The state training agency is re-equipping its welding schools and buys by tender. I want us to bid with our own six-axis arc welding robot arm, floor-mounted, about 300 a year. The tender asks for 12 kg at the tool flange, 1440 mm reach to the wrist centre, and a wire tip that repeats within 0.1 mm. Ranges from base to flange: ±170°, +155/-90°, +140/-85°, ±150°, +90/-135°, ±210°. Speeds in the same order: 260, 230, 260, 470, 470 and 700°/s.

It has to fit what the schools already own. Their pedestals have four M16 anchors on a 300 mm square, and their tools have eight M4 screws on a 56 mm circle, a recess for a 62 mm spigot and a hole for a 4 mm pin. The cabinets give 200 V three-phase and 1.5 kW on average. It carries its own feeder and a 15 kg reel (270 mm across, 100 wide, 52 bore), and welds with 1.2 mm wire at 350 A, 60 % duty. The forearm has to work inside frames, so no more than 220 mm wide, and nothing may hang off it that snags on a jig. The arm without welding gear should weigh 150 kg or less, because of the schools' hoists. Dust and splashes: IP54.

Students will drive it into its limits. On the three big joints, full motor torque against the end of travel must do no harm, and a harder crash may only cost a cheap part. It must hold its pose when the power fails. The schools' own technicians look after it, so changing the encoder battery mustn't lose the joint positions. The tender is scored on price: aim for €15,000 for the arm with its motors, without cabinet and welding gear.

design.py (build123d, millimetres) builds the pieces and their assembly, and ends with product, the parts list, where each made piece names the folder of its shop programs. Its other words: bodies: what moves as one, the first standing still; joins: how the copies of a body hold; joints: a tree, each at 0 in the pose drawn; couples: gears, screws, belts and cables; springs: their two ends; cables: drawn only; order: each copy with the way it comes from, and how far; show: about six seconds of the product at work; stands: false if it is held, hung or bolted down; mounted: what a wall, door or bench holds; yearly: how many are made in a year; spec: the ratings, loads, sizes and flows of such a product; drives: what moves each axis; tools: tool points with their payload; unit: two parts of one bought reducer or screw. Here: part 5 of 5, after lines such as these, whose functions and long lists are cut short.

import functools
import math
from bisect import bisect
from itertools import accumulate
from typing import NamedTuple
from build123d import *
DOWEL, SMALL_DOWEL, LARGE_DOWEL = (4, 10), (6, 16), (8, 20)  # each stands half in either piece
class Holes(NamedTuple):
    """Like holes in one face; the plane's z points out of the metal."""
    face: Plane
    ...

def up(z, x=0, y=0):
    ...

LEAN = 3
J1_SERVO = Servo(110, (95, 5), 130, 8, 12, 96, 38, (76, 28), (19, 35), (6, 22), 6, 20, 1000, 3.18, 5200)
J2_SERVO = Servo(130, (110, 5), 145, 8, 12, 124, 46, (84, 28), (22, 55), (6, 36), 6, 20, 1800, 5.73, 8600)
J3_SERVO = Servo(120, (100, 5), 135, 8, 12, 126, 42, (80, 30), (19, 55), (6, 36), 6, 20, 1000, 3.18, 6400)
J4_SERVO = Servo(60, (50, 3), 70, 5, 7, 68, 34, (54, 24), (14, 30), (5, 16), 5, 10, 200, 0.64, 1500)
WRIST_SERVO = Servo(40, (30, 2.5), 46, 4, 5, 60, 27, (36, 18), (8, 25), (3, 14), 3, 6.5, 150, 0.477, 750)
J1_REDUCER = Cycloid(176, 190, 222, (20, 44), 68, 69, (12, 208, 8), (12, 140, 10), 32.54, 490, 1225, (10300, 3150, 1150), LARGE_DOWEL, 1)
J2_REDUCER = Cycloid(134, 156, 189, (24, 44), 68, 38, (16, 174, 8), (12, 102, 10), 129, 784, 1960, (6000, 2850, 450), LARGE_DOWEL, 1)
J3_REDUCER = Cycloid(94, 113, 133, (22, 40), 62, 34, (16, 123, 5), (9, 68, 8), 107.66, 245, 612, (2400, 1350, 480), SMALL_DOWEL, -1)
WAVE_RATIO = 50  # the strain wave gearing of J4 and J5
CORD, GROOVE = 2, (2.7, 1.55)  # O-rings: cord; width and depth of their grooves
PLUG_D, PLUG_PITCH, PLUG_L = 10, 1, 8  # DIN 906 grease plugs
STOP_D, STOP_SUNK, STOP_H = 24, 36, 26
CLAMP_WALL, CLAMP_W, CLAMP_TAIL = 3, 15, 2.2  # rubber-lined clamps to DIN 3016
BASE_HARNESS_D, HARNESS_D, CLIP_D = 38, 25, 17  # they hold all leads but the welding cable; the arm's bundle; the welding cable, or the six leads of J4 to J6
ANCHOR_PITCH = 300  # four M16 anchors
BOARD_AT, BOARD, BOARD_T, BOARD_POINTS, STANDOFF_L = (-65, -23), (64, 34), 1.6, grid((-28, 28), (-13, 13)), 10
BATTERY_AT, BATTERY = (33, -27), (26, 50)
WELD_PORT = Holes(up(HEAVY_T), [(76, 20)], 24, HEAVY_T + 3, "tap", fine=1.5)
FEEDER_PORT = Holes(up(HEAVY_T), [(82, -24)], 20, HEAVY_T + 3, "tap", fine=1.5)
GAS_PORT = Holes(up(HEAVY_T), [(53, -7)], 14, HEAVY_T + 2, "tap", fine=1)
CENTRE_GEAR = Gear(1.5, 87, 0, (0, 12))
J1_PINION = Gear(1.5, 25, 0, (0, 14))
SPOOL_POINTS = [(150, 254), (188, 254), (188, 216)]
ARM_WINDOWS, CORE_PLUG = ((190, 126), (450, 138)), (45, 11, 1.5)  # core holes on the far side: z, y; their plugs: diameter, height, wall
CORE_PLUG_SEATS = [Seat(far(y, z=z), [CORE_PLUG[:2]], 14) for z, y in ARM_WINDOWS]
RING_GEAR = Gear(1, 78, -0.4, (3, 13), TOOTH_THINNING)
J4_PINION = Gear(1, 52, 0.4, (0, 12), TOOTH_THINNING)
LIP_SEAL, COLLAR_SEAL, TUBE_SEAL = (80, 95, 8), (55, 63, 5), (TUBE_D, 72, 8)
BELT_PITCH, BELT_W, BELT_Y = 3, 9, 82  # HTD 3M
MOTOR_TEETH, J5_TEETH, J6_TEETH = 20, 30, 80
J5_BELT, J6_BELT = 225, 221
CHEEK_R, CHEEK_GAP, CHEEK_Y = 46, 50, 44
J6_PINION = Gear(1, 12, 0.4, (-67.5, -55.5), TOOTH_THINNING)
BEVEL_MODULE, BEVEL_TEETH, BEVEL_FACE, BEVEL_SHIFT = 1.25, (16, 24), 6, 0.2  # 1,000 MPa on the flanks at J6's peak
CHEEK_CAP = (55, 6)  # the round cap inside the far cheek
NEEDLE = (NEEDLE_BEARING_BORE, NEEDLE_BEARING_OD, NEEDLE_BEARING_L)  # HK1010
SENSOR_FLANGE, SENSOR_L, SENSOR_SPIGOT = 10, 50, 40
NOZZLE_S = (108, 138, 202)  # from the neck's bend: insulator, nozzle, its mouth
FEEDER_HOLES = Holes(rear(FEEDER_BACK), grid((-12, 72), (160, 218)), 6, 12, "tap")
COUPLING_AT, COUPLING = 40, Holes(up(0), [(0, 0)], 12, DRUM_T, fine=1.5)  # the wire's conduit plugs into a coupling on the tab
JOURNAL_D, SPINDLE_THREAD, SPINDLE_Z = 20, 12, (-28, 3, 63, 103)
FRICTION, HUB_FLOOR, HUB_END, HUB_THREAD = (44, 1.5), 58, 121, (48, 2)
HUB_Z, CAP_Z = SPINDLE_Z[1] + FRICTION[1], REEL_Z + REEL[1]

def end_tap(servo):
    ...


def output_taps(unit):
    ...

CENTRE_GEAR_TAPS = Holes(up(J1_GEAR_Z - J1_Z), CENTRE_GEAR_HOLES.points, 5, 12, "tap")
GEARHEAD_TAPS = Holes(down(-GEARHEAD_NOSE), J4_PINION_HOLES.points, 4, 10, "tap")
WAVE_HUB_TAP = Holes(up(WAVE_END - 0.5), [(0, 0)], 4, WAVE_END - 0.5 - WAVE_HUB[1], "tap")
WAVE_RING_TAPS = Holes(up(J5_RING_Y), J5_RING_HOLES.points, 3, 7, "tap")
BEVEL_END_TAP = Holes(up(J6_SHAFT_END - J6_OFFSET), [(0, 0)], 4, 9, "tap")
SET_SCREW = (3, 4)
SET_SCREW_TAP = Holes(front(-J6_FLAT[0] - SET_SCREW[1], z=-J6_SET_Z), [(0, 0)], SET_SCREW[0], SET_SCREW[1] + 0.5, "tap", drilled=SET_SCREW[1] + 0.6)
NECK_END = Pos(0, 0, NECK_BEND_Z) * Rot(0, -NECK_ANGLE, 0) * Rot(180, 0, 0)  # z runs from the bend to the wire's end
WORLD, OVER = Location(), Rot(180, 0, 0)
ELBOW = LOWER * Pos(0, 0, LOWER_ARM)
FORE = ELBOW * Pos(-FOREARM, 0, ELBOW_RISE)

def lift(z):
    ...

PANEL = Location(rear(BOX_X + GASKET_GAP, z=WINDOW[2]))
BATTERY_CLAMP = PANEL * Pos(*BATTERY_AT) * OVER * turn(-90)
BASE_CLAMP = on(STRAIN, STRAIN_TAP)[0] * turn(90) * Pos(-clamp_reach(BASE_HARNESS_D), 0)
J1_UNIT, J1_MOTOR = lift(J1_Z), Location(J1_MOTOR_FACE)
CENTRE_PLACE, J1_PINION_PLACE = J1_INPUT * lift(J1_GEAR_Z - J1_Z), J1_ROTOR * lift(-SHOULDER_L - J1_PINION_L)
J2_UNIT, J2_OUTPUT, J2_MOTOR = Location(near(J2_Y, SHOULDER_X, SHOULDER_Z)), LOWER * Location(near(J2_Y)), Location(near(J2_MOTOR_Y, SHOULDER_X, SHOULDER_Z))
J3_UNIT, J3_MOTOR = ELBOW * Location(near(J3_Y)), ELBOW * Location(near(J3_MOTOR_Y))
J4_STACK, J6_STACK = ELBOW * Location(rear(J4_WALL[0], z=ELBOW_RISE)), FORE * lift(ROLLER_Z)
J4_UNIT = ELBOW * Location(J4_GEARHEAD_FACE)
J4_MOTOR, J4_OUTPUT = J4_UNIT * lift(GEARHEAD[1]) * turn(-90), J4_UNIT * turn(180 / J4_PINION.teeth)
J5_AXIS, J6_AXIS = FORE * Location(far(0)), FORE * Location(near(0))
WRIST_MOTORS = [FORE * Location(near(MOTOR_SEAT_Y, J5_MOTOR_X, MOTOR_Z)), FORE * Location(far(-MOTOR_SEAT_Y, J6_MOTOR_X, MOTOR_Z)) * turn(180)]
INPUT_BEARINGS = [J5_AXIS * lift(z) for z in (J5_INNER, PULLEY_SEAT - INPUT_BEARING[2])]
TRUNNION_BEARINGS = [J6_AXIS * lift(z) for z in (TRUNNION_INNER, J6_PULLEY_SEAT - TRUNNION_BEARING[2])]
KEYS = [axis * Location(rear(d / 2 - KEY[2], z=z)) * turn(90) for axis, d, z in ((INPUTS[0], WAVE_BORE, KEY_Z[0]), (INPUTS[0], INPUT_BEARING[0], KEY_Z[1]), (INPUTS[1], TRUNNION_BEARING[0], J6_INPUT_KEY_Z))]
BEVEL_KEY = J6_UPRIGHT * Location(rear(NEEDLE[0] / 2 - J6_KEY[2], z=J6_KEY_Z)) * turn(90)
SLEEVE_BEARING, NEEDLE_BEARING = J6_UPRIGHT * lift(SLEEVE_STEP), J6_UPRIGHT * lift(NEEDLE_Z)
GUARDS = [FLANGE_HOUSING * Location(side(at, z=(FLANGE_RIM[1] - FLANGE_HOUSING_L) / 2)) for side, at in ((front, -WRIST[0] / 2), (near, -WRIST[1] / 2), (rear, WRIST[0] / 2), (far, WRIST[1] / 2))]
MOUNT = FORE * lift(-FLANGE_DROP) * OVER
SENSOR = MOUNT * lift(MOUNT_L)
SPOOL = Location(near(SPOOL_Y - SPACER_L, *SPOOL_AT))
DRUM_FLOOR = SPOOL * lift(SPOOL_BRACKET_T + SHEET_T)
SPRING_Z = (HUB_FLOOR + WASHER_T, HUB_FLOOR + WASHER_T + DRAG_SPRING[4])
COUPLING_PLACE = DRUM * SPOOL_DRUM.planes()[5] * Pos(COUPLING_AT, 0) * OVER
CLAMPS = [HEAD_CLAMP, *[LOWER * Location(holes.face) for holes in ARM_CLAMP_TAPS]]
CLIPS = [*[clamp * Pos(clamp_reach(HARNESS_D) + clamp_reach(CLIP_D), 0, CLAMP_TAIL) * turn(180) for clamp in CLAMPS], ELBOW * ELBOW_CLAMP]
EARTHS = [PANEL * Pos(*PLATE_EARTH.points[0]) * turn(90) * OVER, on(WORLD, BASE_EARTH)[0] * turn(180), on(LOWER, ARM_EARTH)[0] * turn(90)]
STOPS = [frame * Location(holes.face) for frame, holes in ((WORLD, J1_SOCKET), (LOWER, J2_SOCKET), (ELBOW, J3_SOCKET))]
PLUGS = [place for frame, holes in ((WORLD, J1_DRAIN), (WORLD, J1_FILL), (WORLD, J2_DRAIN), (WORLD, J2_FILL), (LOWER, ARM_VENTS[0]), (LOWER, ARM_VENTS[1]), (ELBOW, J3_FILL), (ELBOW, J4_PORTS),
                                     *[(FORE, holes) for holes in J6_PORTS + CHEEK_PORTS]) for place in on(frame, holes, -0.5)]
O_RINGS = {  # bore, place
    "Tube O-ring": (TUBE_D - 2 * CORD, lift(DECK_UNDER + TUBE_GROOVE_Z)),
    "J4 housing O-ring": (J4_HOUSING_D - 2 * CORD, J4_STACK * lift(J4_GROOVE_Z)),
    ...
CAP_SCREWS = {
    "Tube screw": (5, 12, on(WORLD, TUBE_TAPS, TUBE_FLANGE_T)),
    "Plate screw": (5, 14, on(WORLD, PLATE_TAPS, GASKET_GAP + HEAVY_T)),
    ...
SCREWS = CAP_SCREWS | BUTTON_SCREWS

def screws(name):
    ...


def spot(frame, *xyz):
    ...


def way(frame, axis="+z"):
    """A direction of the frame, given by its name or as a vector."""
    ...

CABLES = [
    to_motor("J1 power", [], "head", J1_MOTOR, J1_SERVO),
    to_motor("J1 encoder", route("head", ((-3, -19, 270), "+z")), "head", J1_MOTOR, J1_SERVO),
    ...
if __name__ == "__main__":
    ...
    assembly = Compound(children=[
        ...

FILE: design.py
        *screws("J6 gear screw"),  # J6 gear screw
        *screws("Flange housing screw"),  # Flange housing screw
        *screws("Mount screw"),  # Mount screw
        *screws("Sensor screw"),  # Sensor screw
        *screws("Bracket screw"),  # Bracket screw
        *screws("Feeder screw"),  # Feeder screw
    ])


# ---------------------------------------------------------------- the product

PURPLE, GREY, RED = "#6c066e paint", "#b4bad0 paint", "#b01414"
COUNTS = {name: len(places) for name, (_, _, places) in SCREWS.items()} | {"Standoff": len(BOARD_POINTS), "Guard pad": len(GUARDS), "Spool spacer": len(SPOOL_POINTS), "Core plug": len(CORE_PLUG_SEATS)}


def copies(*names):
    """All copies of the pieces named; a name that ends in its number is one copy."""
    return [copy for name in names for copy in ([name] if name.rpartition("-")[2].isdigit() else [f"{name}-{k + 1}" for k in range(COUNTS.get(name, 1))])]


def threads(*sets, male=False):
    return [{"male": male, "d": holes.d, "pitch": holes.pitch, "from": spot(place), "to": spot(place, 0, 0, -holes.depth)} for holes in sets for place in holes.places()]


def made(name, material, finish, **more):
    return {name: {"folder": name.lower().replace(" ", "_"), "material": material, "finish": finish, **more}}


def bought(name, what, material, finish, grams, **more):
    return {name: {"bought": what, "material": material, "finish": finish, "grams": round(grams, 1), **more}}


def motor_pieces(name, servo, finish):
    what = f"AC servo motor {servo.frame} frame, 200 V, {servo.watts} W, {servo.torque} N m, 6000 rpm at most, IP67, with shaft seal, keyed plugs, 24 V spring brake and 23-bit absolute encoder"
    return (bought(f"{name} stator", what, "steel", finish, 0.55 * servo.grams) | bought(f"{name} rotor", what, "steel", "bright steel", 0.24 * servo.grams, threads=threads(end_tap(servo)))
            | bought(f"{name} brake", what, "steel", finish, 0.17 * servo.grams) | bought(f"{name} encoder", what, "aluminium", finish, 0.04 * servo.grams))


def reducer_pieces(name, unit, kind, **input_more):
    what = f"{kind} cycloidal reducer with main bearings and lip seal, {unit.ratio} to 1, {unit.rated} N m"
    return (bought(f"{name} reducer output", what, "bearing steel", "ground steel", unit.grams[0], threads=threads(output_taps(unit)))
            | bought(f"{name} reducer case", what, "bearing steel", "blackened steel", unit.grams[1]) | bought(f"{name} reducer input", what, "bearing steel", "ground steel", unit.grams[2], **input_more))


def bearing_pieces(name, what, outer, inner):
    return bought(f"{name} outer ring", what, "bearing steel", "ground steel", outer) | bought(f"{name} inner ring", what, "bearing steel", "ground steel", inner)


def seal_piece(name, size, kind, grams):
    return bought(name, "rotary shaft seal {} x {} x {}, type {}, nbr".format(*size, kind), "rubber", "black rubber", grams)


def clamp_piece(name, d, grams):
    return bought(name, f"retaining clamp DIN 3016, {d} x {CLAMP_W}, rubber-lined steel, M6", "zinc steel", "zinc steel", grams)


def port_piece(name, what, holes, material, finish, grams):
    return bought(name, what, material, finish, grams, threads=threads(Holes(up(0), [(0, 0)], holes.d, 10, fine=holes.fine), male=True))


def motor(name, copy=1):
    return [f"{name} {part}-{copy}" for part in ("stator", "rotor", "brake", "encoder")]


def motor_case(name, copy=1):
    return [part for part in motor(name, copy) if "rotor" not in part]


def reducer(name):
    return [f"{name} reducer {part}" for part in ("output", "case", "input")]


def bearing(name, copy=1):
    return [f"{name} {part} ring-{copy}" for part in ("outer", "inner")]


def put(frame, axis, travel, *names):
    return {"put": copies(*names), "from": way(frame, axis), "travel": travel}


def start(*names):
    return {"put": copies(*names)}


def driven(name, copy=None):
    """Screws go in along their own axis."""
    _, length, places = SCREWS[name]
    chosen = copy or range(1, len(places) + 1)
    return put(places[chosen[0] - 1], "+z", length + 2, *[f"{name}-{k}" for k in chosen])


def stretched(*names):
    """Rubber rings are stretched or folded into their grooves; "opened" is the nearest word"""
    return [{"put": copies(name), "in_place": "opened"} for name in names]


def earthed(k, screw, copy):
    return [put(EARTHS[k - 1], "+z", 8, f"Earth lug-{k}"), put(EARTHS[k - 1], "+z", 8, f"Earth washer-{k}"), driven(screw, [copy])]


def stop(k, buffer_name):
    return [put(STOPS[k - 1], "+z", STOP_SUNK + 2, f"Stop pin-{k}"), put(STOPS[k - 1], "+z", STOP_H + 2, buffer_name)]


def group(name, *steps):
    return {"group": name, "steps": list(steps)}


def fit(frame, axis, travel, name):
    return {"put": ["@" + name], "from": way(frame, axis), "travel": travel}


def led(frame, moves, *names):
    return {"put": copies(*names), "path": [way(frame, move) for move in moves]}


def hinge(name, on_body, moves, frame, axis="+z", **more):
    return {"name": name, "type": "hinge", "on": on_body, "moves": moves, "at": spot(frame), "axis": way(frame, axis), **more}


def drive(joint, parts, rated, peak, speed, **more):
    return {"joint": joint, "by": parts[:2], "rated": rated, "peak": peak, "speed": speed, "brake": True, **more}


GEARHEAD_NAME = f"strain wave reducer, gearhead 17 with flange output, {WAVE_RATIO} to 1, 16 N m"
WAVE_NAME = f"strain wave reducer, flat unit 20 with crossed roller bearing and lip seal, {WAVE_RATIO} to 1, 25 N m"
BEVEL_NAME = "lapped bevel gear set, module {}, {} and {} teeth, case-hardened".format(BEVEL_MODULE, *BEVEL_TEETH)  # a gear maker cuts them to these hubs, as the shop has no bevel generator
NEEDLE_NAME = "drawn cup needle bearing HK1010, {} x {} x {}".format(*NEEDLE)
TORCH_NAME = "MIG robot torch 350 A, air-cooled, with swan neck and collision sensor on an insulating flange"
SCREW_FINISH = {"Rocker screw": RED + " paint", "Hatch screw": GREY, "Near cover screw": RED + " paint", "Far cover screw": RED + " paint", "Lid screw": PURPLE, "Spool screw": PURPLE, "J1 motor screw": PURPLE, "J2 motor screw": PURPLE, "J3 motor screw": PURPLE, "Motor cover screw": PURPLE}
HUB_THREAD_SPAN = {"d": HUB_THREAD[0], "pitch": HUB_THREAD[1], "from": [0, 0, HUB_END], "to": [0, 0, CAP_Z]}

PIECES = {
    **made("Base", "aluminium A356", PURPLE),
    **made("Turning head", "ductile iron", PURPLE),
    **made("Lower arm", "aluminium A356", GREY),
    **made("Elbow housing", "aluminium A356", PURPLE),
    **made("Forearm", "aluminium A356", GREY),
    **made("Near belt cover", "aluminium A356", GREY),
    **made("Far belt cover", "aluminium A356", GREY),
    **made("Wrist body", "aluminium A356", GREY),
    **made("Flange housing", "aluminium 6061-T6", GREY),
    **made("J4 motor cover", "PC-ABS V0", "#6c066e plastic"),
    **made("Cable tube", "steel C45", "blackened steel"),
    **made("Stop pin", "alloy steel 42CrMo4", "blackened steel"),
    **made("Stop pad", "rubber NBR", RED + " rubber"),
    **made("Stop sleeve", "rubber NBR", RED + " rubber"),
    **made("Centre gear", "case-hardening steel 16MnCr5", "ground steel"),
    **made("J1 pinion", "case-hardening steel 16MnCr5", "ground steel"),
    **made("J4 shaft", "alloy steel 42CrMo4", "blackened steel"),
    **made("J4 bearing housing", "aluminium 6061-T6", "aluminium"),
    **made("Ring gear", "case-hardening steel 16MnCr5", "ground steel"),
    **made("J4 pinion", "case-hardening steel 16MnCr5", "ground steel"),
    **made("J4 eccentric", "steel C45", "blackened steel"),
    **made("Guide tube", "PA12", "black plastic"),
    **made("J5 input housing", "aluminium 6061-T6", "aluminium"),
    **made("J5 input shaft", "alloy steel 42CrMo4", "bright steel"),
    **made("Trunnion", "aluminium 7075-T6", "aluminium"),
    **made("J5 spacer", "steel C45", "bright steel"),
    **made("J6 spacer", "steel C45", "bright steel"),
    **made("J6 sleeve", "steel C45", "bright steel"),
    **made("J6 pinion shaft", "case-hardening steel 16MnCr5", "ground steel"),
    **made("Tool flange", "alloy steel 42CrMo4", "blackened steel"),
    **made("Torch mount", "aluminium 6061-T6", "#aab4b0 paint"),
    **made("Spool spacer", "aluminium 6061-T6", PURPLE),
    **made("Reel spindle", "steel C45", "zinc steel"),
    **made("Drive pin", "steel C45", "zinc steel"),
    **made("Reel hub", "acetal (POM)", "#6c066e plastic", threads=[{"male": True, **HUB_THREAD_SPAN}]),
    **made("Reel nut", "acetal (POM)", "#6c066e plastic", threads=[{"male": False, **HUB_THREAD_SPAN}]),
    **made("Drag spring", "spring steel", "blackened steel"),
    **made("Bottom cover", "steel DC01", "zinc steel"),
    **made("Connector plate", "mild steel S235", PURPLE),
    **made("End washer", "mild steel S235", "blackened steel"),
    **made("J1 clamp ring", "structural steel S355", "zinc steel"),
    **made("J2 clamp ring", "structural steel S355", "zinc steel"),
    **made("J3 clamp ring", "structural steel S355", "zinc steel"),
    **made("Strain bracket", "mild steel S235", "zinc steel"),
    **made("Hatch", "steel DC01", GREY),
    **made("Head lid", "steel DC01", PURPLE),
    **made("Inlet plate", "steel DC01", PURPLE),
    **made("Harness cover", "steel DC01", GREY),
    **made("Motor plate", "mild steel S235", "zinc steel"),
    **made("Feeder bracket", "mild steel S235", PURPLE),
    **made("Spool bracket", "mild steel S235", PURPLE),
    **made("Drum back", "steel DC01", PURPLE),
    **made("Spool drum", "mild steel S235", PURPLE),
    **made("Plate gasket", "rubber NBR", "black rubber"),
    **made("Cover gasket", "rubber NBR", "#b4bad0 rubber"),
    **made("Hatch gasket", "rubber NBR", "#b4bad0 rubber"),
    **made("Tube bung", "rubber NBR", "black rubber"),
    **made("Guard pad", "silicone", RED + " rubber"),
    **made("Battery board", "FR4", "green plastic"),
    **motor_pieces("J1", J1_SERVO, PURPLE), **motor_pieces("J2", J2_SERVO, PURPLE), **motor_pieces("J3", J3_SERVO, PURPLE), **motor_pieces("J4", J4_SERVO, PURPLE), **motor_pieces("Wrist", WRIST_SERVO, "black paint"),
    **reducer_pieces("J1", J1_REDUCER, "hollow", threads=threads(CENTRE_GEAR_TAPS)), **reducer_pieces("J2", J2_REDUCER, "solid"), **reducer_pieces("J3", J3_REDUCER, "solid"),
    **bought("J4 gearhead case", GEARHEAD_NAME, "steel", PURPLE, 520),
    **bought("J4 gearhead output", GEARHEAD_NAME, "steel", "ground steel", 260, threads=threads(GEARHEAD_TAPS)),
    **bought("J4 wave generator", GEARHEAD_NAME, "steel", "ground steel", 120),
    **bought("J5 reducer output", WAVE_NAME, "steel", RED + " paint", 420),
    **bought("J5 reducer ring", WAVE_NAME, "steel", "ground steel", 240, threads=threads(WAVE_RING_TAPS)),
    **bought("J5 wave generator", WAVE_NAME, "steel", "ground steel", 90, threads=threads(WAVE_HUB_TAP)),
    **bought("Bevel pinion", BEVEL_NAME, "hardened steel", "ground steel", 30, threads=threads(BEVEL_END_TAP)),
    **bought("Bevel wheel", BEVEL_NAME, "hardened steel", "ground steel", 24, threads=threads(SET_SCREW_TAP)),
    **{name: piece for joint, teeth in (("J5", J5_BELT), ("J6", J6_BELT)) for name, piece in
       bought(f"{joint} belt", f"timing belt round-tooth 3 mm, {BELT_W} wide, endless, {teeth * BELT_PITCH} long, {teeth} teeth", "rubber", "black rubber", 13, flexible=True).items()},
    **bought("Motor pulley", f"timing pulley HTD 3M, {MOTOR_TEETH} teeth, 9 mm belt, bore 8 with keyway", "aluminium 6061", "aluminium", 8),
    **bought("J5 pulley", f"timing pulley HTD 3M, {J5_TEETH} teeth, 9 mm belt, bore 10 with keyway", "aluminium 6061", "aluminium", 19),
    **bought("J6 pulley", f"timing pulley HTD 3M, {J6_TEETH} teeth, 9 mm belt, bore 10 with keyway", "aluminium 6061", "aluminium", 145),
    **bought("Key", "parallel key DIN6885 A 3 x 3 x 8, steel C45", "steel C45", "bright steel", 0.5),
    **bought("Bevel key", "parallel key DIN6885 A 3 x 3 x 10, steel C45", "steel C45", "bright steel", 0.7),
    **bought("Shim", "shim ring DIN 988, 10 x 13 x 0.5, chosen from 0.3 to 0.7", "spring steel", "bright steel", 0.2),
    **bearing_pieces("Roller bearing", "crossed roller bearing 70 x 100 x 13, split outer ring, 27.7 kN", 200, 150),
    **bearing_pieces("Support bearing", "thin section bearing 60 x 78 x 10, radial, sealed, clearance C3, 11.4 kN", 49, 55),
    **bought("Needle bearing cup", NEEDLE_NAME, "case-hardened sheet steel", "bright steel", 2.25),
    **bought("Needle bearing needles", NEEDLE_NAME, "bearing steel 100Cr6", "bright steel", 1.84),
    **{f"{name} {part} ring": {"bought": what} for name, what in (("Input bearing", "BEARING 6800"), ("Sleeve bearing", "BEARING 6800"), ("Trunnion bearing", "BEARING 6900")) for part in ("outer", "inner")},  # with rubber seals
    **seal_piece("Tube seal", TUBE_SEAL, "A", 34), **seal_piece("Lip seal", LIP_SEAL, "A", 62), **seal_piece("Collar seal", COLLAR_SEAL, "G", 8),
    **{name: {"bought": f"ORING {bore_d}x{CORD}"} for name, (bore_d, _) in O_RINGS.items()},
    **{name: {"bought": f"{'ISO4762' if name in CAP_SCREWS else 'ISO7380'} M{d}x{length}", "finish": SCREW_FINISH.get(name, "blackened steel")} for name, (d, length, _) in SCREWS.items()},
    "Set screw": {"bought": "ISO4026 M{}x{}".format(*SET_SCREW)},
    "Coupling nut": {"bought": f"ISO4035 M{COUPLING.d}x{COUPLING.fine}"},
    **bought("Earth lug", "bare ring terminal 4 mm2, M5", "copper, tinned", "tin", 1.5),
    **bought("Earth washer", "spring lock washer M5, DIN 127 B, 5.1 x 9.2 x 1.2", "spring steel", "zinc steel", 0.4),
    **{name: {"bought": "ISO2338 {}x{}".format(*size)} for name, size in (("Dowel", DOWEL), ("Small dowel", SMALL_DOWEL), ("Large dowel", LARGE_DOWEL))},
    "Lock nut": {"bought": f"ISO7040 M{SPINDLE_THREAD}"},
    "Thrust washer": {"bought": f"ISO7089 M{JOURNAL_D}"},
    **bought("Spring washer", "large washer ISO7093 M12, zinc steel", "steel", "zinc steel", 22),
    **bought("Friction washer", "fibre friction washer 20.5 x 44 x 1.5", "phenolic laminate", "brown plastic", 2.5),
    **bought("Grease plug", "taper screw plug DIN906 M10x1, steel, hexagon socket 5", "mild steel S235", "blackened steel", 3.9, threads=threads(Holes(up(0), [(0, 0)], PLUG_D, PLUG_L, fine=PLUG_PITCH), male=True)),
    **bought("Standoff", "hexagon standoff M3 x 10, male-female, 5.5 across flats, brass", "brass", "brass", 2,
             threads=threads(Holes(up(0), [(0, 0)], 3, 6), male=True) + threads(Holes(up(STANDOFF_L), [(0, 0)], 3, 6))),
    **bought("Core plug", f"core plug DIN 443, {CORE_PLUG[0]} mm, zinc steel", "zinc steel", GREY, 32),
    **bought("Cheek cap", "sealing cap {} x {}, rubber-coated steel".format(*CHEEK_CAP), "steel", GREY, 36),
    **clamp_piece("Base clamp", BASE_HARNESS_D, 26), **clamp_piece("Harness clamp", HARNESS_D, 18), **clamp_piece("Cable clip", CLIP_D, 14), **clamp_piece("Battery clamp", BATTERY[0], 18),
    **bought("Inlet grommet", "multi-hole cable bush, rubber, 3 x 6 and 3 x 5, for a 30 mm hole in 2 mm sheet", "rubber", "black rubber", 6.5),
    **bought("Hub plug", "ribbed push-in cap for a 38 mm bore, TPE", "TPE", "#6c066e plastic", 3.5),
    **bought("Battery", "primary encoder battery ER26500, 3.6 V 8.5 Ah, with lead and keyed plug", "steel", "blue plastic", 55),
    **bought("Main connector", "heavy-duty bulkhead connector size 24 B, modular: 18 poles 400 V 40 A, 50 poles 50 V 4 A and earth, keyed", "aluminium", "grey paint", 380),
    **port_piece("Welding socket", "welding cable panel socket 50-70, 400 A, insulated, M24x1.5", WELD_PORT, "brass", "black plastic", 120),
    **port_piece("Feeder socket", "circular panel connector M20x1.5, 12 poles, 60 V 8 A, keyed", FEEDER_PORT, "brass", "nickel", 45),
    **port_piece("Gas union", "push-in bulkhead union M14x1, 6 mm tube, 10 bar", GAS_PORT, "brass", "nickel", 25),
    **port_piece("Conduit coupling", "quick coupling for wire conduit 8 mm, M12x1.5, insulated", COUPLING, "brass", "#6c066e plastic", 40),
    **bought("Collision sensor", TORCH_NAME, "aluminium", "black plastic", 950),
    **bought("Neck holder", TORCH_NAME, "aluminium", "#9a9a96 plastic", 330),
    **bought("Swan neck", TORCH_NAME, "copper", "#9aa0ac paint", 260),
    **bought("Insulator", TORCH_NAME, "phenolic laminate", "#a0a828 plastic", 20),
    **bought("Contact tip", TORCH_NAME, "copper", "copper", 50),
    **bought("Gas nozzle", TORCH_NAME, "copper", "nickel", 40),
    **bought("Wire feeder", "robot wire feeder, four rolls under a lid, 24 V 100 W with encoder and gas valve, insulated case", "aluminium", PURPLE, 4200, threads=threads(FEEDER_HOLES)),
    **bought("Wire reel", "reel D270 of 1.2 mm steel welding wire, 15 kg", "steel", "#6c066e plastic", 15000, prop=True),
}

BODIES = {
    "base": copies("Base"),
    "head": copies("Turning head", "Head lid", "Lid screw", "Tube seal", "J1 reducer case", "J1 case screw", "J1 case O-ring", *motor_case("J1"), "J1 motor screw", "J1 motor O-ring",
                   "J2 reducer case", "J2 case screw", "J2 case O-ring", *motor_case("J2"), "J2 motor screw", "J2 motor O-ring", "Grease plug-2", "Grease plug-3", "Grease plug-4", "Harness clamp-1", "Cable clip-1", "Clamp screw-1", "Tube bung",
                   "Spool spacer", "Spool bracket", "Drum back", "Spool drum", "Spool screw", "Conduit coupling", "Coupling nut", "Reel spindle", "Friction washer", "Thrust washer", "Drag spring", "Spring washer", "Lock nut-1", "Lock nut-2"),
    "reel": copies("Reel hub", "Drive pin", "Drive pin screw", "Wire reel", "Reel nut", "Hub plug"),
    "J1 input": copies("J1 reducer input", "Centre gear", "Centre gear screw"),
    "J1 rotor": copies("J1 rotor", "J1 pinion", "End washer", "J1 pinion screw"),
    "J2 rotor": copies("J2 rotor", "J2 reducer input", "Input gear screw-1"),
    "lower arm": copies("Lower arm", "J2 reducer output", "J2 output screw", "J2 output O-ring", "J3 reducer output", "J3 output screw", "J3 output O-ring", "Stop pin-2", "Stop pad",
                        "J2 clamp ring", "J3 clamp ring", "Large dowel-2", "Small dowel-1", "Core plug", "Cable clip-2", "Cable clip-3",
                        "Harness cover", "Harness cover screw", "Harness clamp-2", "Harness clamp-3", "Clamp screw-2", "Clamp screw-3", "Earth lug-3", "Earth washer-3", "Earth screw-2", "Grease plug-5", "Grease plug-6"),
    "elbow": copies("Elbow housing", "J3 reducer case", "J3 case screw", "J3 case O-ring", *motor_case("J3"), "J3 motor screw", "J3 motor O-ring", "Grease plug-7", "Grease plug-8", "Grease plug-9", "Cable clip-4", "Clip screw", "Inlet plate", "Inlet grommet", "Inlet screw",
                    "J4 bearing housing", "J4 housing O-ring", "J4 gearhead O-ring", "J4 housing screw", "Roller bearing outer ring-1", "Lip seal-1", "Collar seal-1", "J4 gearhead case", *motor_case("J4"), "J4 motor screw", "J4 motor cover", "Motor cover screw",
                    "J4 eccentric", "J4 eccentric O-ring", "Stop pin-3", "Stop sleeve-2", "Feeder bracket", "Bracket screw", "Wire feeder", "Feeder screw"),
    "J3 rotor": copies("J3 rotor", "J3 reducer input", "Input gear screw-2"),
    "J4 pinion": copies("J4 gearhead output", "J4 pinion", "J4 pinion screw"),
    "J4 rotor": copies("J4 rotor", "J4 wave generator", "Generator screw"),
    "forearm": copies("Forearm", "J4 shaft", "Root screw", "Roller bearing inner ring-1", "Ring gear-1", "J4 gear screw", "Near belt cover", "Far belt cover", "Cover gasket-1", "Cover gasket-2", "Near cover screw", "Far cover screw",
                      "Motor plate-1", "Motor plate-2", *motor_case("Wrist", 1), *motor_case("Wrist", 2), "J5 motor screw", "J6 motor screw", "J5 plate screw", "J6 plate screw", "J5 belt", "J6 belt",
                      "J5 input housing", "J5 housing screw", "J5 ring screw", "J5 reducer ring", "Input bearing outer ring-1", "Input bearing outer ring-2", "Support bearing outer ring",
                      "Small dowel-2", "Guide tube", "Guide screw", "Hatch", "Hatch gasket", "Hatch screw"),
    "J5 input": copies("J5 input shaft", "J5 wave generator", "J5 pulley", "Key-1", "Key-2", "Pulley screw", "J5 spacer", "Input bearing inner ring-1", "Input bearing inner ring-2"),
    "J5 rotor": copies("Wrist rotor-1", "Motor pulley-1", "Motor pulley screw-1"),
    "J6 rotor": copies("Wrist rotor-2", "Motor pulley-2", "Motor pulley screw-2"),
    "wrist": copies("Wrist body", "Cheek cap", "J5 reducer output", "J5 output screw", "Trunnion", "Trunnion screw", "Support bearing inner ring", "Trunnion bearing outer ring-1", "Trunnion bearing outer ring-2", "J6 sleeve", "Rocker screw",
                    "Sleeve bearing outer ring", "Needle bearing cup", "Flange housing", "Flange housing screw", "Guard pad", "Roller bearing outer ring-2", "Lip seal-2", "Collar seal-2", *[f"Grease plug-{k}" for k in range(10, len(PLUGS) + 1)]),
    "J6 input": copies("Bevel pinion", "Shim-1", "J6 spacer", "J6 pulley", "Key-3", "J6 pulley screw", "Trunnion bearing inner ring-1", "Trunnion bearing inner ring-2"),
    "J6 pinion": copies("J6 pinion shaft", "Bevel wheel", "Shim-2", "Bevel key", "Set screw", "Sleeve bearing inner ring", "Needle bearing needles"),
    "flange": copies("Tool flange", "Roller bearing inner ring-2", "Ring gear-2", "J6 gear screw", "Dowel", "Torch mount", "Mount screw", "Sensor screw", "Collision sensor", "Neck holder", "Swan neck", "Insulator", "Contact tip", "Gas nozzle"),
}

ORDER = [
    group("J1 unit", start(*reducer("J1")), *stretched("J1 case O-ring"), put(WORLD, "-z", 5, "J1 output O-ring"), put(WORLD, "-z", 12, "Large dowel-1"), put(WORLD, "+z", 10, "Centre gear"), driven("Centre gear screw")),
    group("turntable", start("Turning head"), put(WORLD, "-z", 70, "Tube seal"), fit(WORLD, "-z", 60, "J1 unit"), driven("J1 case screw")),
    group("tube", start("Cable tube"), *stretched("Tube O-ring")),
    group("pedestal", start("Base"), *stop(1, "Stop sleeve-1"), fit(WORLD, "+z", 90, "turntable"), put(WORLD, "-z", 70, "J1 clamp ring"), driven("J1 output screw"), fit(WORLD, "-z", 210, "tube"), driven("Tube screw"),
          put(PLUGS[0], "+z", 12, "Grease plug-1"), *earthed(2, "Earth screw", 1), put(WORLD, "-z", 10, "Bottom cover"), driven("Bottom cover screw")),
    {"put": ["@pedestal"]},
    put(WORLD, "+z", 12, "Tube bung"),
    group("battery", start("Battery clamp"), put(BATTERY_CLAMP, "+y", 40, "Battery")),
    group("panel", start("Connector plate"), put(PANEL, "+z", 25, "Main connector"), driven("Connector screw"), put(PANEL, "+z", 25, "Welding socket", "Feeder socket", "Gas union"), *earthed(1, "Plate earth screw", 1), put(PANEL, "-z", 10, "Standoff"),
          put(PANEL, "-z", 10, "Battery board"), driven("Board screw"), fit(PANEL, "-z", 25, "battery"), driven("Battery screw"),
          put(PANEL, "-z", 10, "Strain bracket"), driven("Strain screw"), put(BASE_CLAMP, "+z", 10, "Base clamp"), driven("Base clamp screw")),
    put(PANEL, "+z", 10, "Plate gasket"), fit(PANEL, "+z", 120, "panel"), driven("Plate screw"),
    group("J1 drive", start(*motor("J1")), put(WORLD, "-z", 40, "J1 motor O-ring"), put(WORLD, "-z", 35, "J1 pinion"), put(WORLD, "-z", 5, "End washer"), driven("J1 pinion screw")),
    put(PLUGS[1], "+z", 12, "Grease plug-2"), fit(WORLD, "+z", 140, "J1 drive"), driven("J1 motor screw"),
    group("J2 unit", start(*reducer("J2")), *stretched("J2 case O-ring"), put(WORLD, "+y", 5, "J2 output O-ring"), put(WORLD, "+y", 12, "Large dowel-2")),
    fit(WORLD, "+y", 70, "J2 unit"), driven("J2 case screw"),
    group("J2 drive", start(*motor("J2")), put(WORLD, "+y", 60, "J2 motor O-ring")),
    fit(WORLD, "-y", 75, "J2 drive"), driven("J2 motor screw"), driven("Input gear screw", [1]),
    group("arm", start("Lower arm"), *stop(2, "Stop pad"), put(WORLD, "+y", 25, "Core plug")),
    fit(WORLD, "+y", 40, "arm"), put(WORLD, "+y", 25, "J2 clamp ring"), driven("J2 output screw"),

    group("J6 shaft", start("J6 sleeve"), put(FORE, "-z", 12, "Needle bearing cup", "Needle bearing needles"), put(FORE, "+z", 8, *bearing("Sleeve bearing")), put(FORE, "-z", 50, "J6 pinion shaft"), put(FORE, "+z", 14, "Shim-2"), put(BEVEL_KEY, "+z", 5, "Bevel key")),
    group("pinned flange", start("Tool flange"), put(MOUNT, "+z", 8, "Dowel")),
    group("J6 output", start("Flange housing"), put(FORE, "-z", 12, "Lip seal-2"), put(FORE, "+z", 18, *bearing("Roller bearing", 2)), fit(FORE, "-z", 32, "pinned flange"), put(FORE, "+z", 8, "Ring gear-2"), driven("J6 gear screw")),
    group("wrist", start("Wrist body"), put(FORE, "-z", 25, "Collar seal-2"), fit(FORE, "-z", 70, "J6 shaft"), driven("Rocker screw"), led(FORE, [(0, 0, 12.5), (0, -40, 0)], "Bevel wheel"), put(FORE, "-y", 25, "Set screw"),
          fit(FORE, "-z", 30, "J6 output"), driven("Flange housing screw"), put(FORE, "+y", 32, "Cheek cap"), put(FORE, "+y", 30, "J5 reducer output", "J5 reducer ring", "J5 wave generator"), driven("J5 output screw"),
          *[put(place, "+z", 5, f"Guard pad-{k}") for k, place in enumerate(GUARDS, 1)]),
    group("J5 input", start("J5 input housing"), put(FORE, "-y", 8, *bearing("Input bearing", 1)), put(FORE, "+y", 15, "J5 spacer"), put(FORE, "+y", 8, *bearing("Input bearing", 2)),
          put(FORE, "-y", 32, "J5 input shaft"), put(KEYS[0], "+z", 5, "Key-1", "Key-2")),
    group("J6 input", start("Trunnion"), put(FORE, "+y", 12, *bearing("Trunnion bearing", 1)), put(FORE, "-y", 10, "J6 spacer"), put(FORE, "-y", 8, *bearing("Trunnion bearing", 2)), put(FORE, "+y", 8, "Shim-1"),
          put(FORE, "+y", 32, "Bevel pinion"), put(KEYS[2], "+z", 5, "Key-3"), put(FORE, "+y", 20, *bearing("Support bearing"))),

    *[group(f"{joint} drive", start(*motor("Wrist", k)), put(axis, "+z", 30, f"Motor plate-{k}"), driven(f"{joint} motor screw"), put(axis, "+z", 15, f"Motor pulley-{k}"), driven("Motor pulley screw", [k]))
      for k, joint, axis in ((1, "J5", J5_AXIS), (2, "J6", J6_AXIS))],
    group("J4 bearing", start("J4 bearing housing"), *stretched("J4 housing O-ring"), put(FORE, "-x", 12, "Lip seal-1"), put(FORE, "+x", 15, *bearing("Roller bearing", 1))),
    group("forearm", start("Forearm"), put(FORE, "+x", 10, "Small dowel-2"), put(FORE, "+x", 22, "Guide tube"), driven("Guide screw"), put(FORE, "+x", 120, "J4 shaft"), driven("Root screw"),
          fit(FORE, "+x", 100, "J4 bearing"), put(FORE, "+x", 75, "Ring gear-1"), driven("J4 gear screw"),
          fit(FORE, "-x", 125, "wrist"), fit(FORE, "+y", 45, "J5 input"), driven("J5 ring screw"), driven("J5 housing screw"), fit(FORE, "-y", 32, "J6 input"), driven("Trunnion screw"),
          *[step for joint, axis, screw, side, gasket in (("J5", J5_AXIS, "Pulley screw", "Far", 2), ("J6", J6_AXIS, "J6 pulley screw", "Near", 1)) for step in (
              put(axis, "+z", 15, f"{joint} pulley"), driven(screw), fit(axis, "+z", 130, f"{joint} drive"), driven(f"{joint} plate screw"), {"put": copies(f"{joint} belt"), "in_place": "wound"},  # the endless belt is laid on, then its plate is slid back and tightened
              put(axis, "+z", 15, f"Cover gasket-{gasket}"), put(axis, "+z", 15, f"{side} belt cover"), driven(f"{side} cover screw"))],
          put(FORE, "+z", 8, "Hatch gasket"), put(FORE, "+z", 8, "Hatch"), driven("Hatch screw")),
    group("J4 bush", start("J4 eccentric"), *stretched("J4 eccentric O-ring")),
    group("J4 drive", start("J4 gearhead case", "J4 gearhead output", "J4 wave generator"), *stretched("J4 gearhead O-ring"), put(FORE, "+x", 35, *motor("J4")), driven("Generator screw"),
          fit(FORE, "-x", 18, "J4 bush"), put(FORE, "-x", 8, "J4 pinion"), driven("J4 pinion screw")),
    group("J3 unit", start(*reducer("J3")), *stretched("J3 case O-ring"), put(WORLD, "+y", 5, "J3 output O-ring"), put(WORLD, "+y", 10, "Small dowel-1")),
    group("J3 drive", start(*motor("J3")), put(WORLD, "+y", 60, "J3 motor O-ring")),
    group("upper arm", start("Elbow housing"), *stop(3, "Stop sleeve-2"), put(FORE, "-x", 65, "Collar seal-1"), fit(FORE, "-x", 120, "forearm"), driven("J4 housing screw"), fit(FORE, "+x", 80, "J4 drive"), driven("J4 motor screw"),
          put(FORE, "+x", 180, "J4 motor cover"), driven("Motor cover screw"),
          fit(WORLD, "+y", 95, "J3 unit"), driven("J3 case screw"), fit(WORLD, "-y", 60, "J3 drive"), driven("J3 motor screw"), driven("Input gear screw", [2])),
    fit(WORLD, "-y", 30, "upper arm"), put(WORLD, "+y", 35, "J3 clamp ring"), driven("J3 output screw"),
    *[put(PLUGS[k - 1], "+z", 12, f"Grease plug-{k}") for k in range(3, len(PLUGS) + 1)],
    *[step for k, place in enumerate(CLAMPS, 1) for step in (put(place, "+z", 10, f"Harness clamp-{k}"), put(place, "+x", 25, f"Cable clip-{k}"), driven("Clamp screw", [k]))],
    put(CLIPS[-1], "+z", 10, "Cable clip-4"), driven("Clip screw"),
    *earthed(3, "Earth screw", 2), group("inlet", start("Inlet plate"), *stretched("Inlet grommet")), fit(WORLD, "+y", 16, "inlet"), driven("Inlet screw"),
    put(WORLD, "+y", 10, "Harness cover"), driven("Harness cover screw"), put(WORLD, "+z", 10, "Head lid"), driven("Lid screw"),

    group("feeder", start("Wire feeder"), put(ELBOW, "+x", 10, "Feeder bracket"), driven("Feeder screw")),
    fit(ELBOW, "+x", 80, "feeder"), driven("Bracket screw"),
    put(MOUNT, "+z", 10, "Torch mount"), driven("Mount screw"),
    put(MOUNT, "+z", 45, "Collision sensor", "Neck holder", "Swan neck", "Insulator", "Contact tip", "Gas nozzle"), driven("Sensor screw"),
    group("drum", start("Drum back"), put(SPOOL, "+z", 10, "Spool drum")),
    group("spool", start("Spool bracket"), fit(SPOOL, "+z", 10, "drum"), put(COUPLING_PLACE, "+z", 25, "Conduit coupling"), put(COUPLING_PLACE, "-z", 22, "Coupling nut"),
          put(SPOOL, "+z", 32, "Reel spindle"), put(SPOOL, "-z", 22, "Lock nut-1")),
    put(SPOOL, "+z", 10, "Spool spacer"), fit(SPOOL, "+z", 30, "spool"), driven("Spool screw"),
    group("hub", start("Reel hub"), put(SPOOL, "+z", 10, "Drive pin"), driven("Drive pin screw")),
    put(SPOOL, "+z", 115, "Friction washer"), fit(SPOOL, "+z", 115, "hub"),
    *[put(SPOOL, "+z", 115, name) for name in ("Thrust washer", "Drag spring", "Spring washer", "Lock nut-2", "Wire reel", "Reel nut", "Hub plug")],
]

J4_RATIO, J6_RATIO = RING_GEAR.teeth / J4_PINION.teeth, RING_GEAR.teeth / J6_PINION.teeth
J2_TORQUE = int(0.85 * J2_SERVO.torque * J2_REDUCER.ratio)

product = {
    "name": "Six-axis arc welding robot, 1440 mm reach",
    "yearly": 300,
    "pieces": PIECES,
    "bodies": BODIES,
    "joins": [
        *[[f"{name} {part} ring-{k}", f"{seat}-1", "press"] for name, k, seats in (
            *[("Input bearing", k, ("J5 input housing", "J5 input shaft")) for k in (1, 2)], *[("Trunnion bearing", k, ("Trunnion", "Bevel pinion")) for k in (1, 2)],
            ("Sleeve bearing", 1, ("J6 sleeve", "J6 pinion shaft")), ("Support bearing", 1, ("Forearm", "Trunnion"))) for part, seat in zip(("outer", "inner"), seats)],
        ["Tube seal-1", "Turning head-1", "press"], ["Lip seal-1", "J4 bearing housing-1", "press"], ["Lip seal-2", "Flange housing-1", "press"], ["Collar seal-1", "Elbow housing-1", "press"], ["Collar seal-2", "Wrist body-1", "press"],
        ["Needle bearing cup-1", "J6 sleeve-1", "press"], ["Inlet grommet-1", "Inlet plate-1", "press"], ["Hub plug-1", "Reel hub-1", "press"], ["Dowel-1", "Tool flange-1", "press"], ["Battery-1", "Battery clamp-1", "clamp"],
        ["Large dowel-1", "J1 reducer output-1", "press"], ["Large dowel-2", "J2 reducer output-1", "press"], ["Small dowel-1", "J3 reducer output-1", "press"], ["Small dowel-2", "Forearm-1", "press"],
        ["Stop pin-1", "Base-1", "press"], ["Stop pin-2", "Lower arm-1", "press"], ["Stop pin-3", "Elbow housing-1", "press"],
        ["Stop sleeve-1", "Stop pin-1", "glue"], ["Stop pad-1", "Stop pin-2", "glue"], ["Stop sleeve-2", "Stop pin-3", "glue"],
        *[[plug, "Lower arm-1", "press"] for plug in copies("Core plug")], ["Cheek cap-1", "Wrist body-1", "press"], ["Tube bung-1", "Turning head-1", "press"],
        ["Spool drum-1", "Drum back-1", "weld"],  # MIG stitches on the inside
        *[[pad, "Flange housing-1", "glue"] for pad in copies("Guard pad")],
    ],
    "joints": [
        hinge("J1", "base", "head", J1_UNIT, range=[-170, 170]),
        hinge("J2", "head", "lower arm", J2_UNIT, range=[-90 - LEAN, 155 - LEAN]),
        hinge("J3", "lower arm", "elbow", J3_UNIT, "-z", range=[-85, 140]),
        hinge("J4", "elbow", "forearm", J4_STACK, range=[-150, 150]),
        hinge("J5", "forearm", "wrist", J5_AXIS * lift(CHEEK_Y), range=[-135 + 90, 90 + 90]),
        hinge("J6", "wrist", "flange", J6_STACK, range=[-210, 210]),
        hinge("J1 input", "head", "J1 input", CENTRE_PLACE),
        hinge("J1 rotor", "head", "J1 rotor", J1_MOTOR),
        hinge("J2 rotor", "head", "J2 rotor", J2_MOTOR),
        hinge("J3 rotor", "elbow", "J3 rotor", J3_MOTOR),
        hinge("J4 pinion", "elbow", "J4 pinion", J4_UNIT),
        hinge("J4 rotor", "elbow", "J4 rotor", J4_MOTOR),
        hinge("J5 input", "forearm", "J5 input", INPUT_BEARINGS[1]),
        hinge("J5 rotor", "forearm", "J5 rotor", WRIST_MOTORS[0], "-z"),
        hinge("J6 pinion", "wrist", "J6 pinion", SLEEVE_BEARING),
        hinge("J6 input", "wrist", "J6 input", TRUNNION_BEARINGS[1]),
        hinge("J6 rotor", "forearm", "J6 rotor", WRIST_MOTORS[1], "-z"),
        hinge("reel", "head", "reel", DRUM_FLOOR * lift(HUB_Z), holds_by=["Friction washer-1", "Reel hub-1"]),
    ],
    "couples": [
        {"follows": "J1 input", "drive": "J1", "ratio": -J1_REDUCER.ratio, "between": ["J1 reducer input-1", "J1 reducer output-1"], "unit": True},  # its output stands still, and its case turns with the head
        {"follows": "J1 rotor", "drive": "J1 input", "ratio": -CENTRE_GEAR.teeth / J1_PINION.teeth, "between": ["J1 pinion-1", "Centre gear-1"]},
        {"follows": "J2 rotor", "drive": "J2", "ratio": J2_REDUCER.ratio, "between": ["J2 reducer input-1", "J2 reducer output-1"], "unit": True},
        {"follows": "J3 rotor", "drive": "J3", "ratio": J3_REDUCER.ratio, "between": ["J3 reducer input-1", "J3 reducer output-1"], "unit": True},
        {"follows": "J4 pinion", "drive": "J4", "ratio": -J4_RATIO, "between": ["J4 pinion-1", "Ring gear-1"]},
        {"follows": "J4 rotor", "drive": "J4 pinion", "ratio": -WAVE_RATIO, "between": ["J4 wave generator-1", "J4 gearhead output-1"], "unit": True},
        {"follows": "J5 input", "drive": "J5", "ratio": -WAVE_RATIO, "between": ["J5 wave generator-1", "J5 reducer output-1"], "unit": True},
        {"follows": "J5 rotor", "drive": "J5 input", "between": ["Motor pulley-1", "J5 pulley-1"], "belt": "J5 belt-1"},
        {"follows": "J6 pinion", "drive": "J6", "ratio": -J6_RATIO, "between": ["J6 pinion shaft-1", "Ring gear-2"]},
        {"follows": "J6 input", "drive": "J6 pinion", "ratio": BEVEL_TEETH[1] / BEVEL_TEETH[0], "between": ["Bevel pinion-1", "Bevel wheel-1"]},
        {"follows": "J6 rotor", "drive": "J6 input", "between": ["Motor pulley-2", "J6 pulley-1"], "belt": "J6 belt-1"},  # with J5 still; bending J5 turns J6 by 1 in 9.75, which the controller takes out
    ],
    # Rated is motor times ratio at 70 to 85 %, peak three times that, or the gearing's own ratings where these are less.
    # At full stretch with feeder, torch and 12 kg more, the cap on tilt leaves J2 1,040 at most, and peak leaves J3 390 N m for speeding up.
    # The J1 bearing allows 1,764 N m of tilt in a program and 3,528 in an emergency stop: the controller caps J2 to keep the tilt within the first, and J2's peak stays under the second.
    "drives": [
        drive("J1", motor("J1"), 285, 855, 260),
        drive("J2", motor("J2"), J2_TORQUE, 3 * J2_TORQUE, 230),
        drive("J3", motor("J3"), J3_REDUCER.rated, J3_REDUCER.peak, 260),
        drive("J4", motor("J4"), 24, 51, 470),
        drive("J5", motor("Wrist", 1), 25, 56, 470),
        drive("J6", motor("Wrist", 2), 15, 30, 700, **{"with": "J5"}),  # the bevel gears set its peak
    ],
    "tools": [{"on": "Tool flange-1", "at": spot(MOUNT), "payload_kg": 12}],
    "springs": [{"copy": "Drag spring-1", "from": ["head", spot(DRUM_FLOOR, 0, 0, SPRING_Z[0])], "to": ["head", spot(DRUM_FLOOR, 0, 0, SPRING_Z[1])]}],
    # Supply rails, all from the controller's cabinet through the main connector, but for the battery and the welding set:
    #   200 V three-phase, one amplifier a motor: J1 and J3 6 A (18 A peak) and J2 11 A (33 A peak) on 2.5 mm2; J4 1.6 A (5 A peak), J5 and J6 1.4 A (4.2 A peak) on 0.5 mm2
    #   24 V, 3.5 A in all: a brake output for each motor, on two cores of its power cable
    #   earth, from the main connector: a 4 mm2 lead each to the screws of connector plate, base and lower arm; a core of each power cable to its motor, whose bare flange bonds head, elbow and forearm
    #   5 V, 1 A in all: each absolute encoder, on its own shielded cable, to the feedback input of its amplifier
    #   3.6 V, 0.3 mA: the battery, through the battery board's 125 mA fuse, diode and 100 ohm and the main connector's insert, on two more cores of each encoder cable
    #   24 V, 5 A from the welding source, through the feeder socket: feeder motor, its encoder and gas valve; the collision sensor's contact returns through the torch cable and this one
    #   welding current, 350 A at 60 %: welding socket, 70 mm2 cable (403 A at 60 %) in clips of its own, feeder, torch cable, contact tip; it returns through the work's own lead
    # The cabinet holds the breaker, and the amplifiers watch current and heat. Gas runs from the union through its hose, the feeder's valve and the torch cable to the nozzle.
    # The stop buttons on cabinet and pendant, and the collision sensor, open the cabinet's two contactors: the motors lose power and the brakes close.
    "cables": CABLES,
    "order": ORDER,
    "show": [
        {"move": {"J1": -35, "J2": 28, "J3": -12, "J5": 25}, "seconds": 1.2},
        {"move": {"J1": 35, "J4": 20, "J6": 110}, "seconds": 2.2, "steady": True},
        {"move": {"J2": 10, "J3": 15, "J4": -60, "J5": 70, "J6": -110}, "seconds": 1.4},
        {"move": {"J1": 0, "J2": 0, "J3": 0, "J4": 0, "J5": 0, "J6": 0}, "seconds": 1.2},
    ],
    "spec": {"grams": 150000 + 27000,  # the arm, and an estimate for torch, feeder, drum and a full reel
             "volts": 200, "watts": 1500, "ip": 54,
             "loads": [{"on": "Tool flange-1", "newtons": 3 * 120, "way": [0, 0, -1], "at": spot(MOUNT)}],  # the payload in an emergency stop
             "flows": [{"of": "argon", "bar": 0.5, "in": spot(SENSOR, 0, 0, 2 - SENSOR_SPIGOT), "out": spot(FORE * NECK_END, 4, 0, NOZZLE_S[2] - 2), "bore": 2}],
             "mates": [["Tool flange-1", "PCD 56"], ["Base-1", f"holes {ANCHOR_PITCH}"]]},
    "stands": False,
    "mounted": ["Base-1"],
}
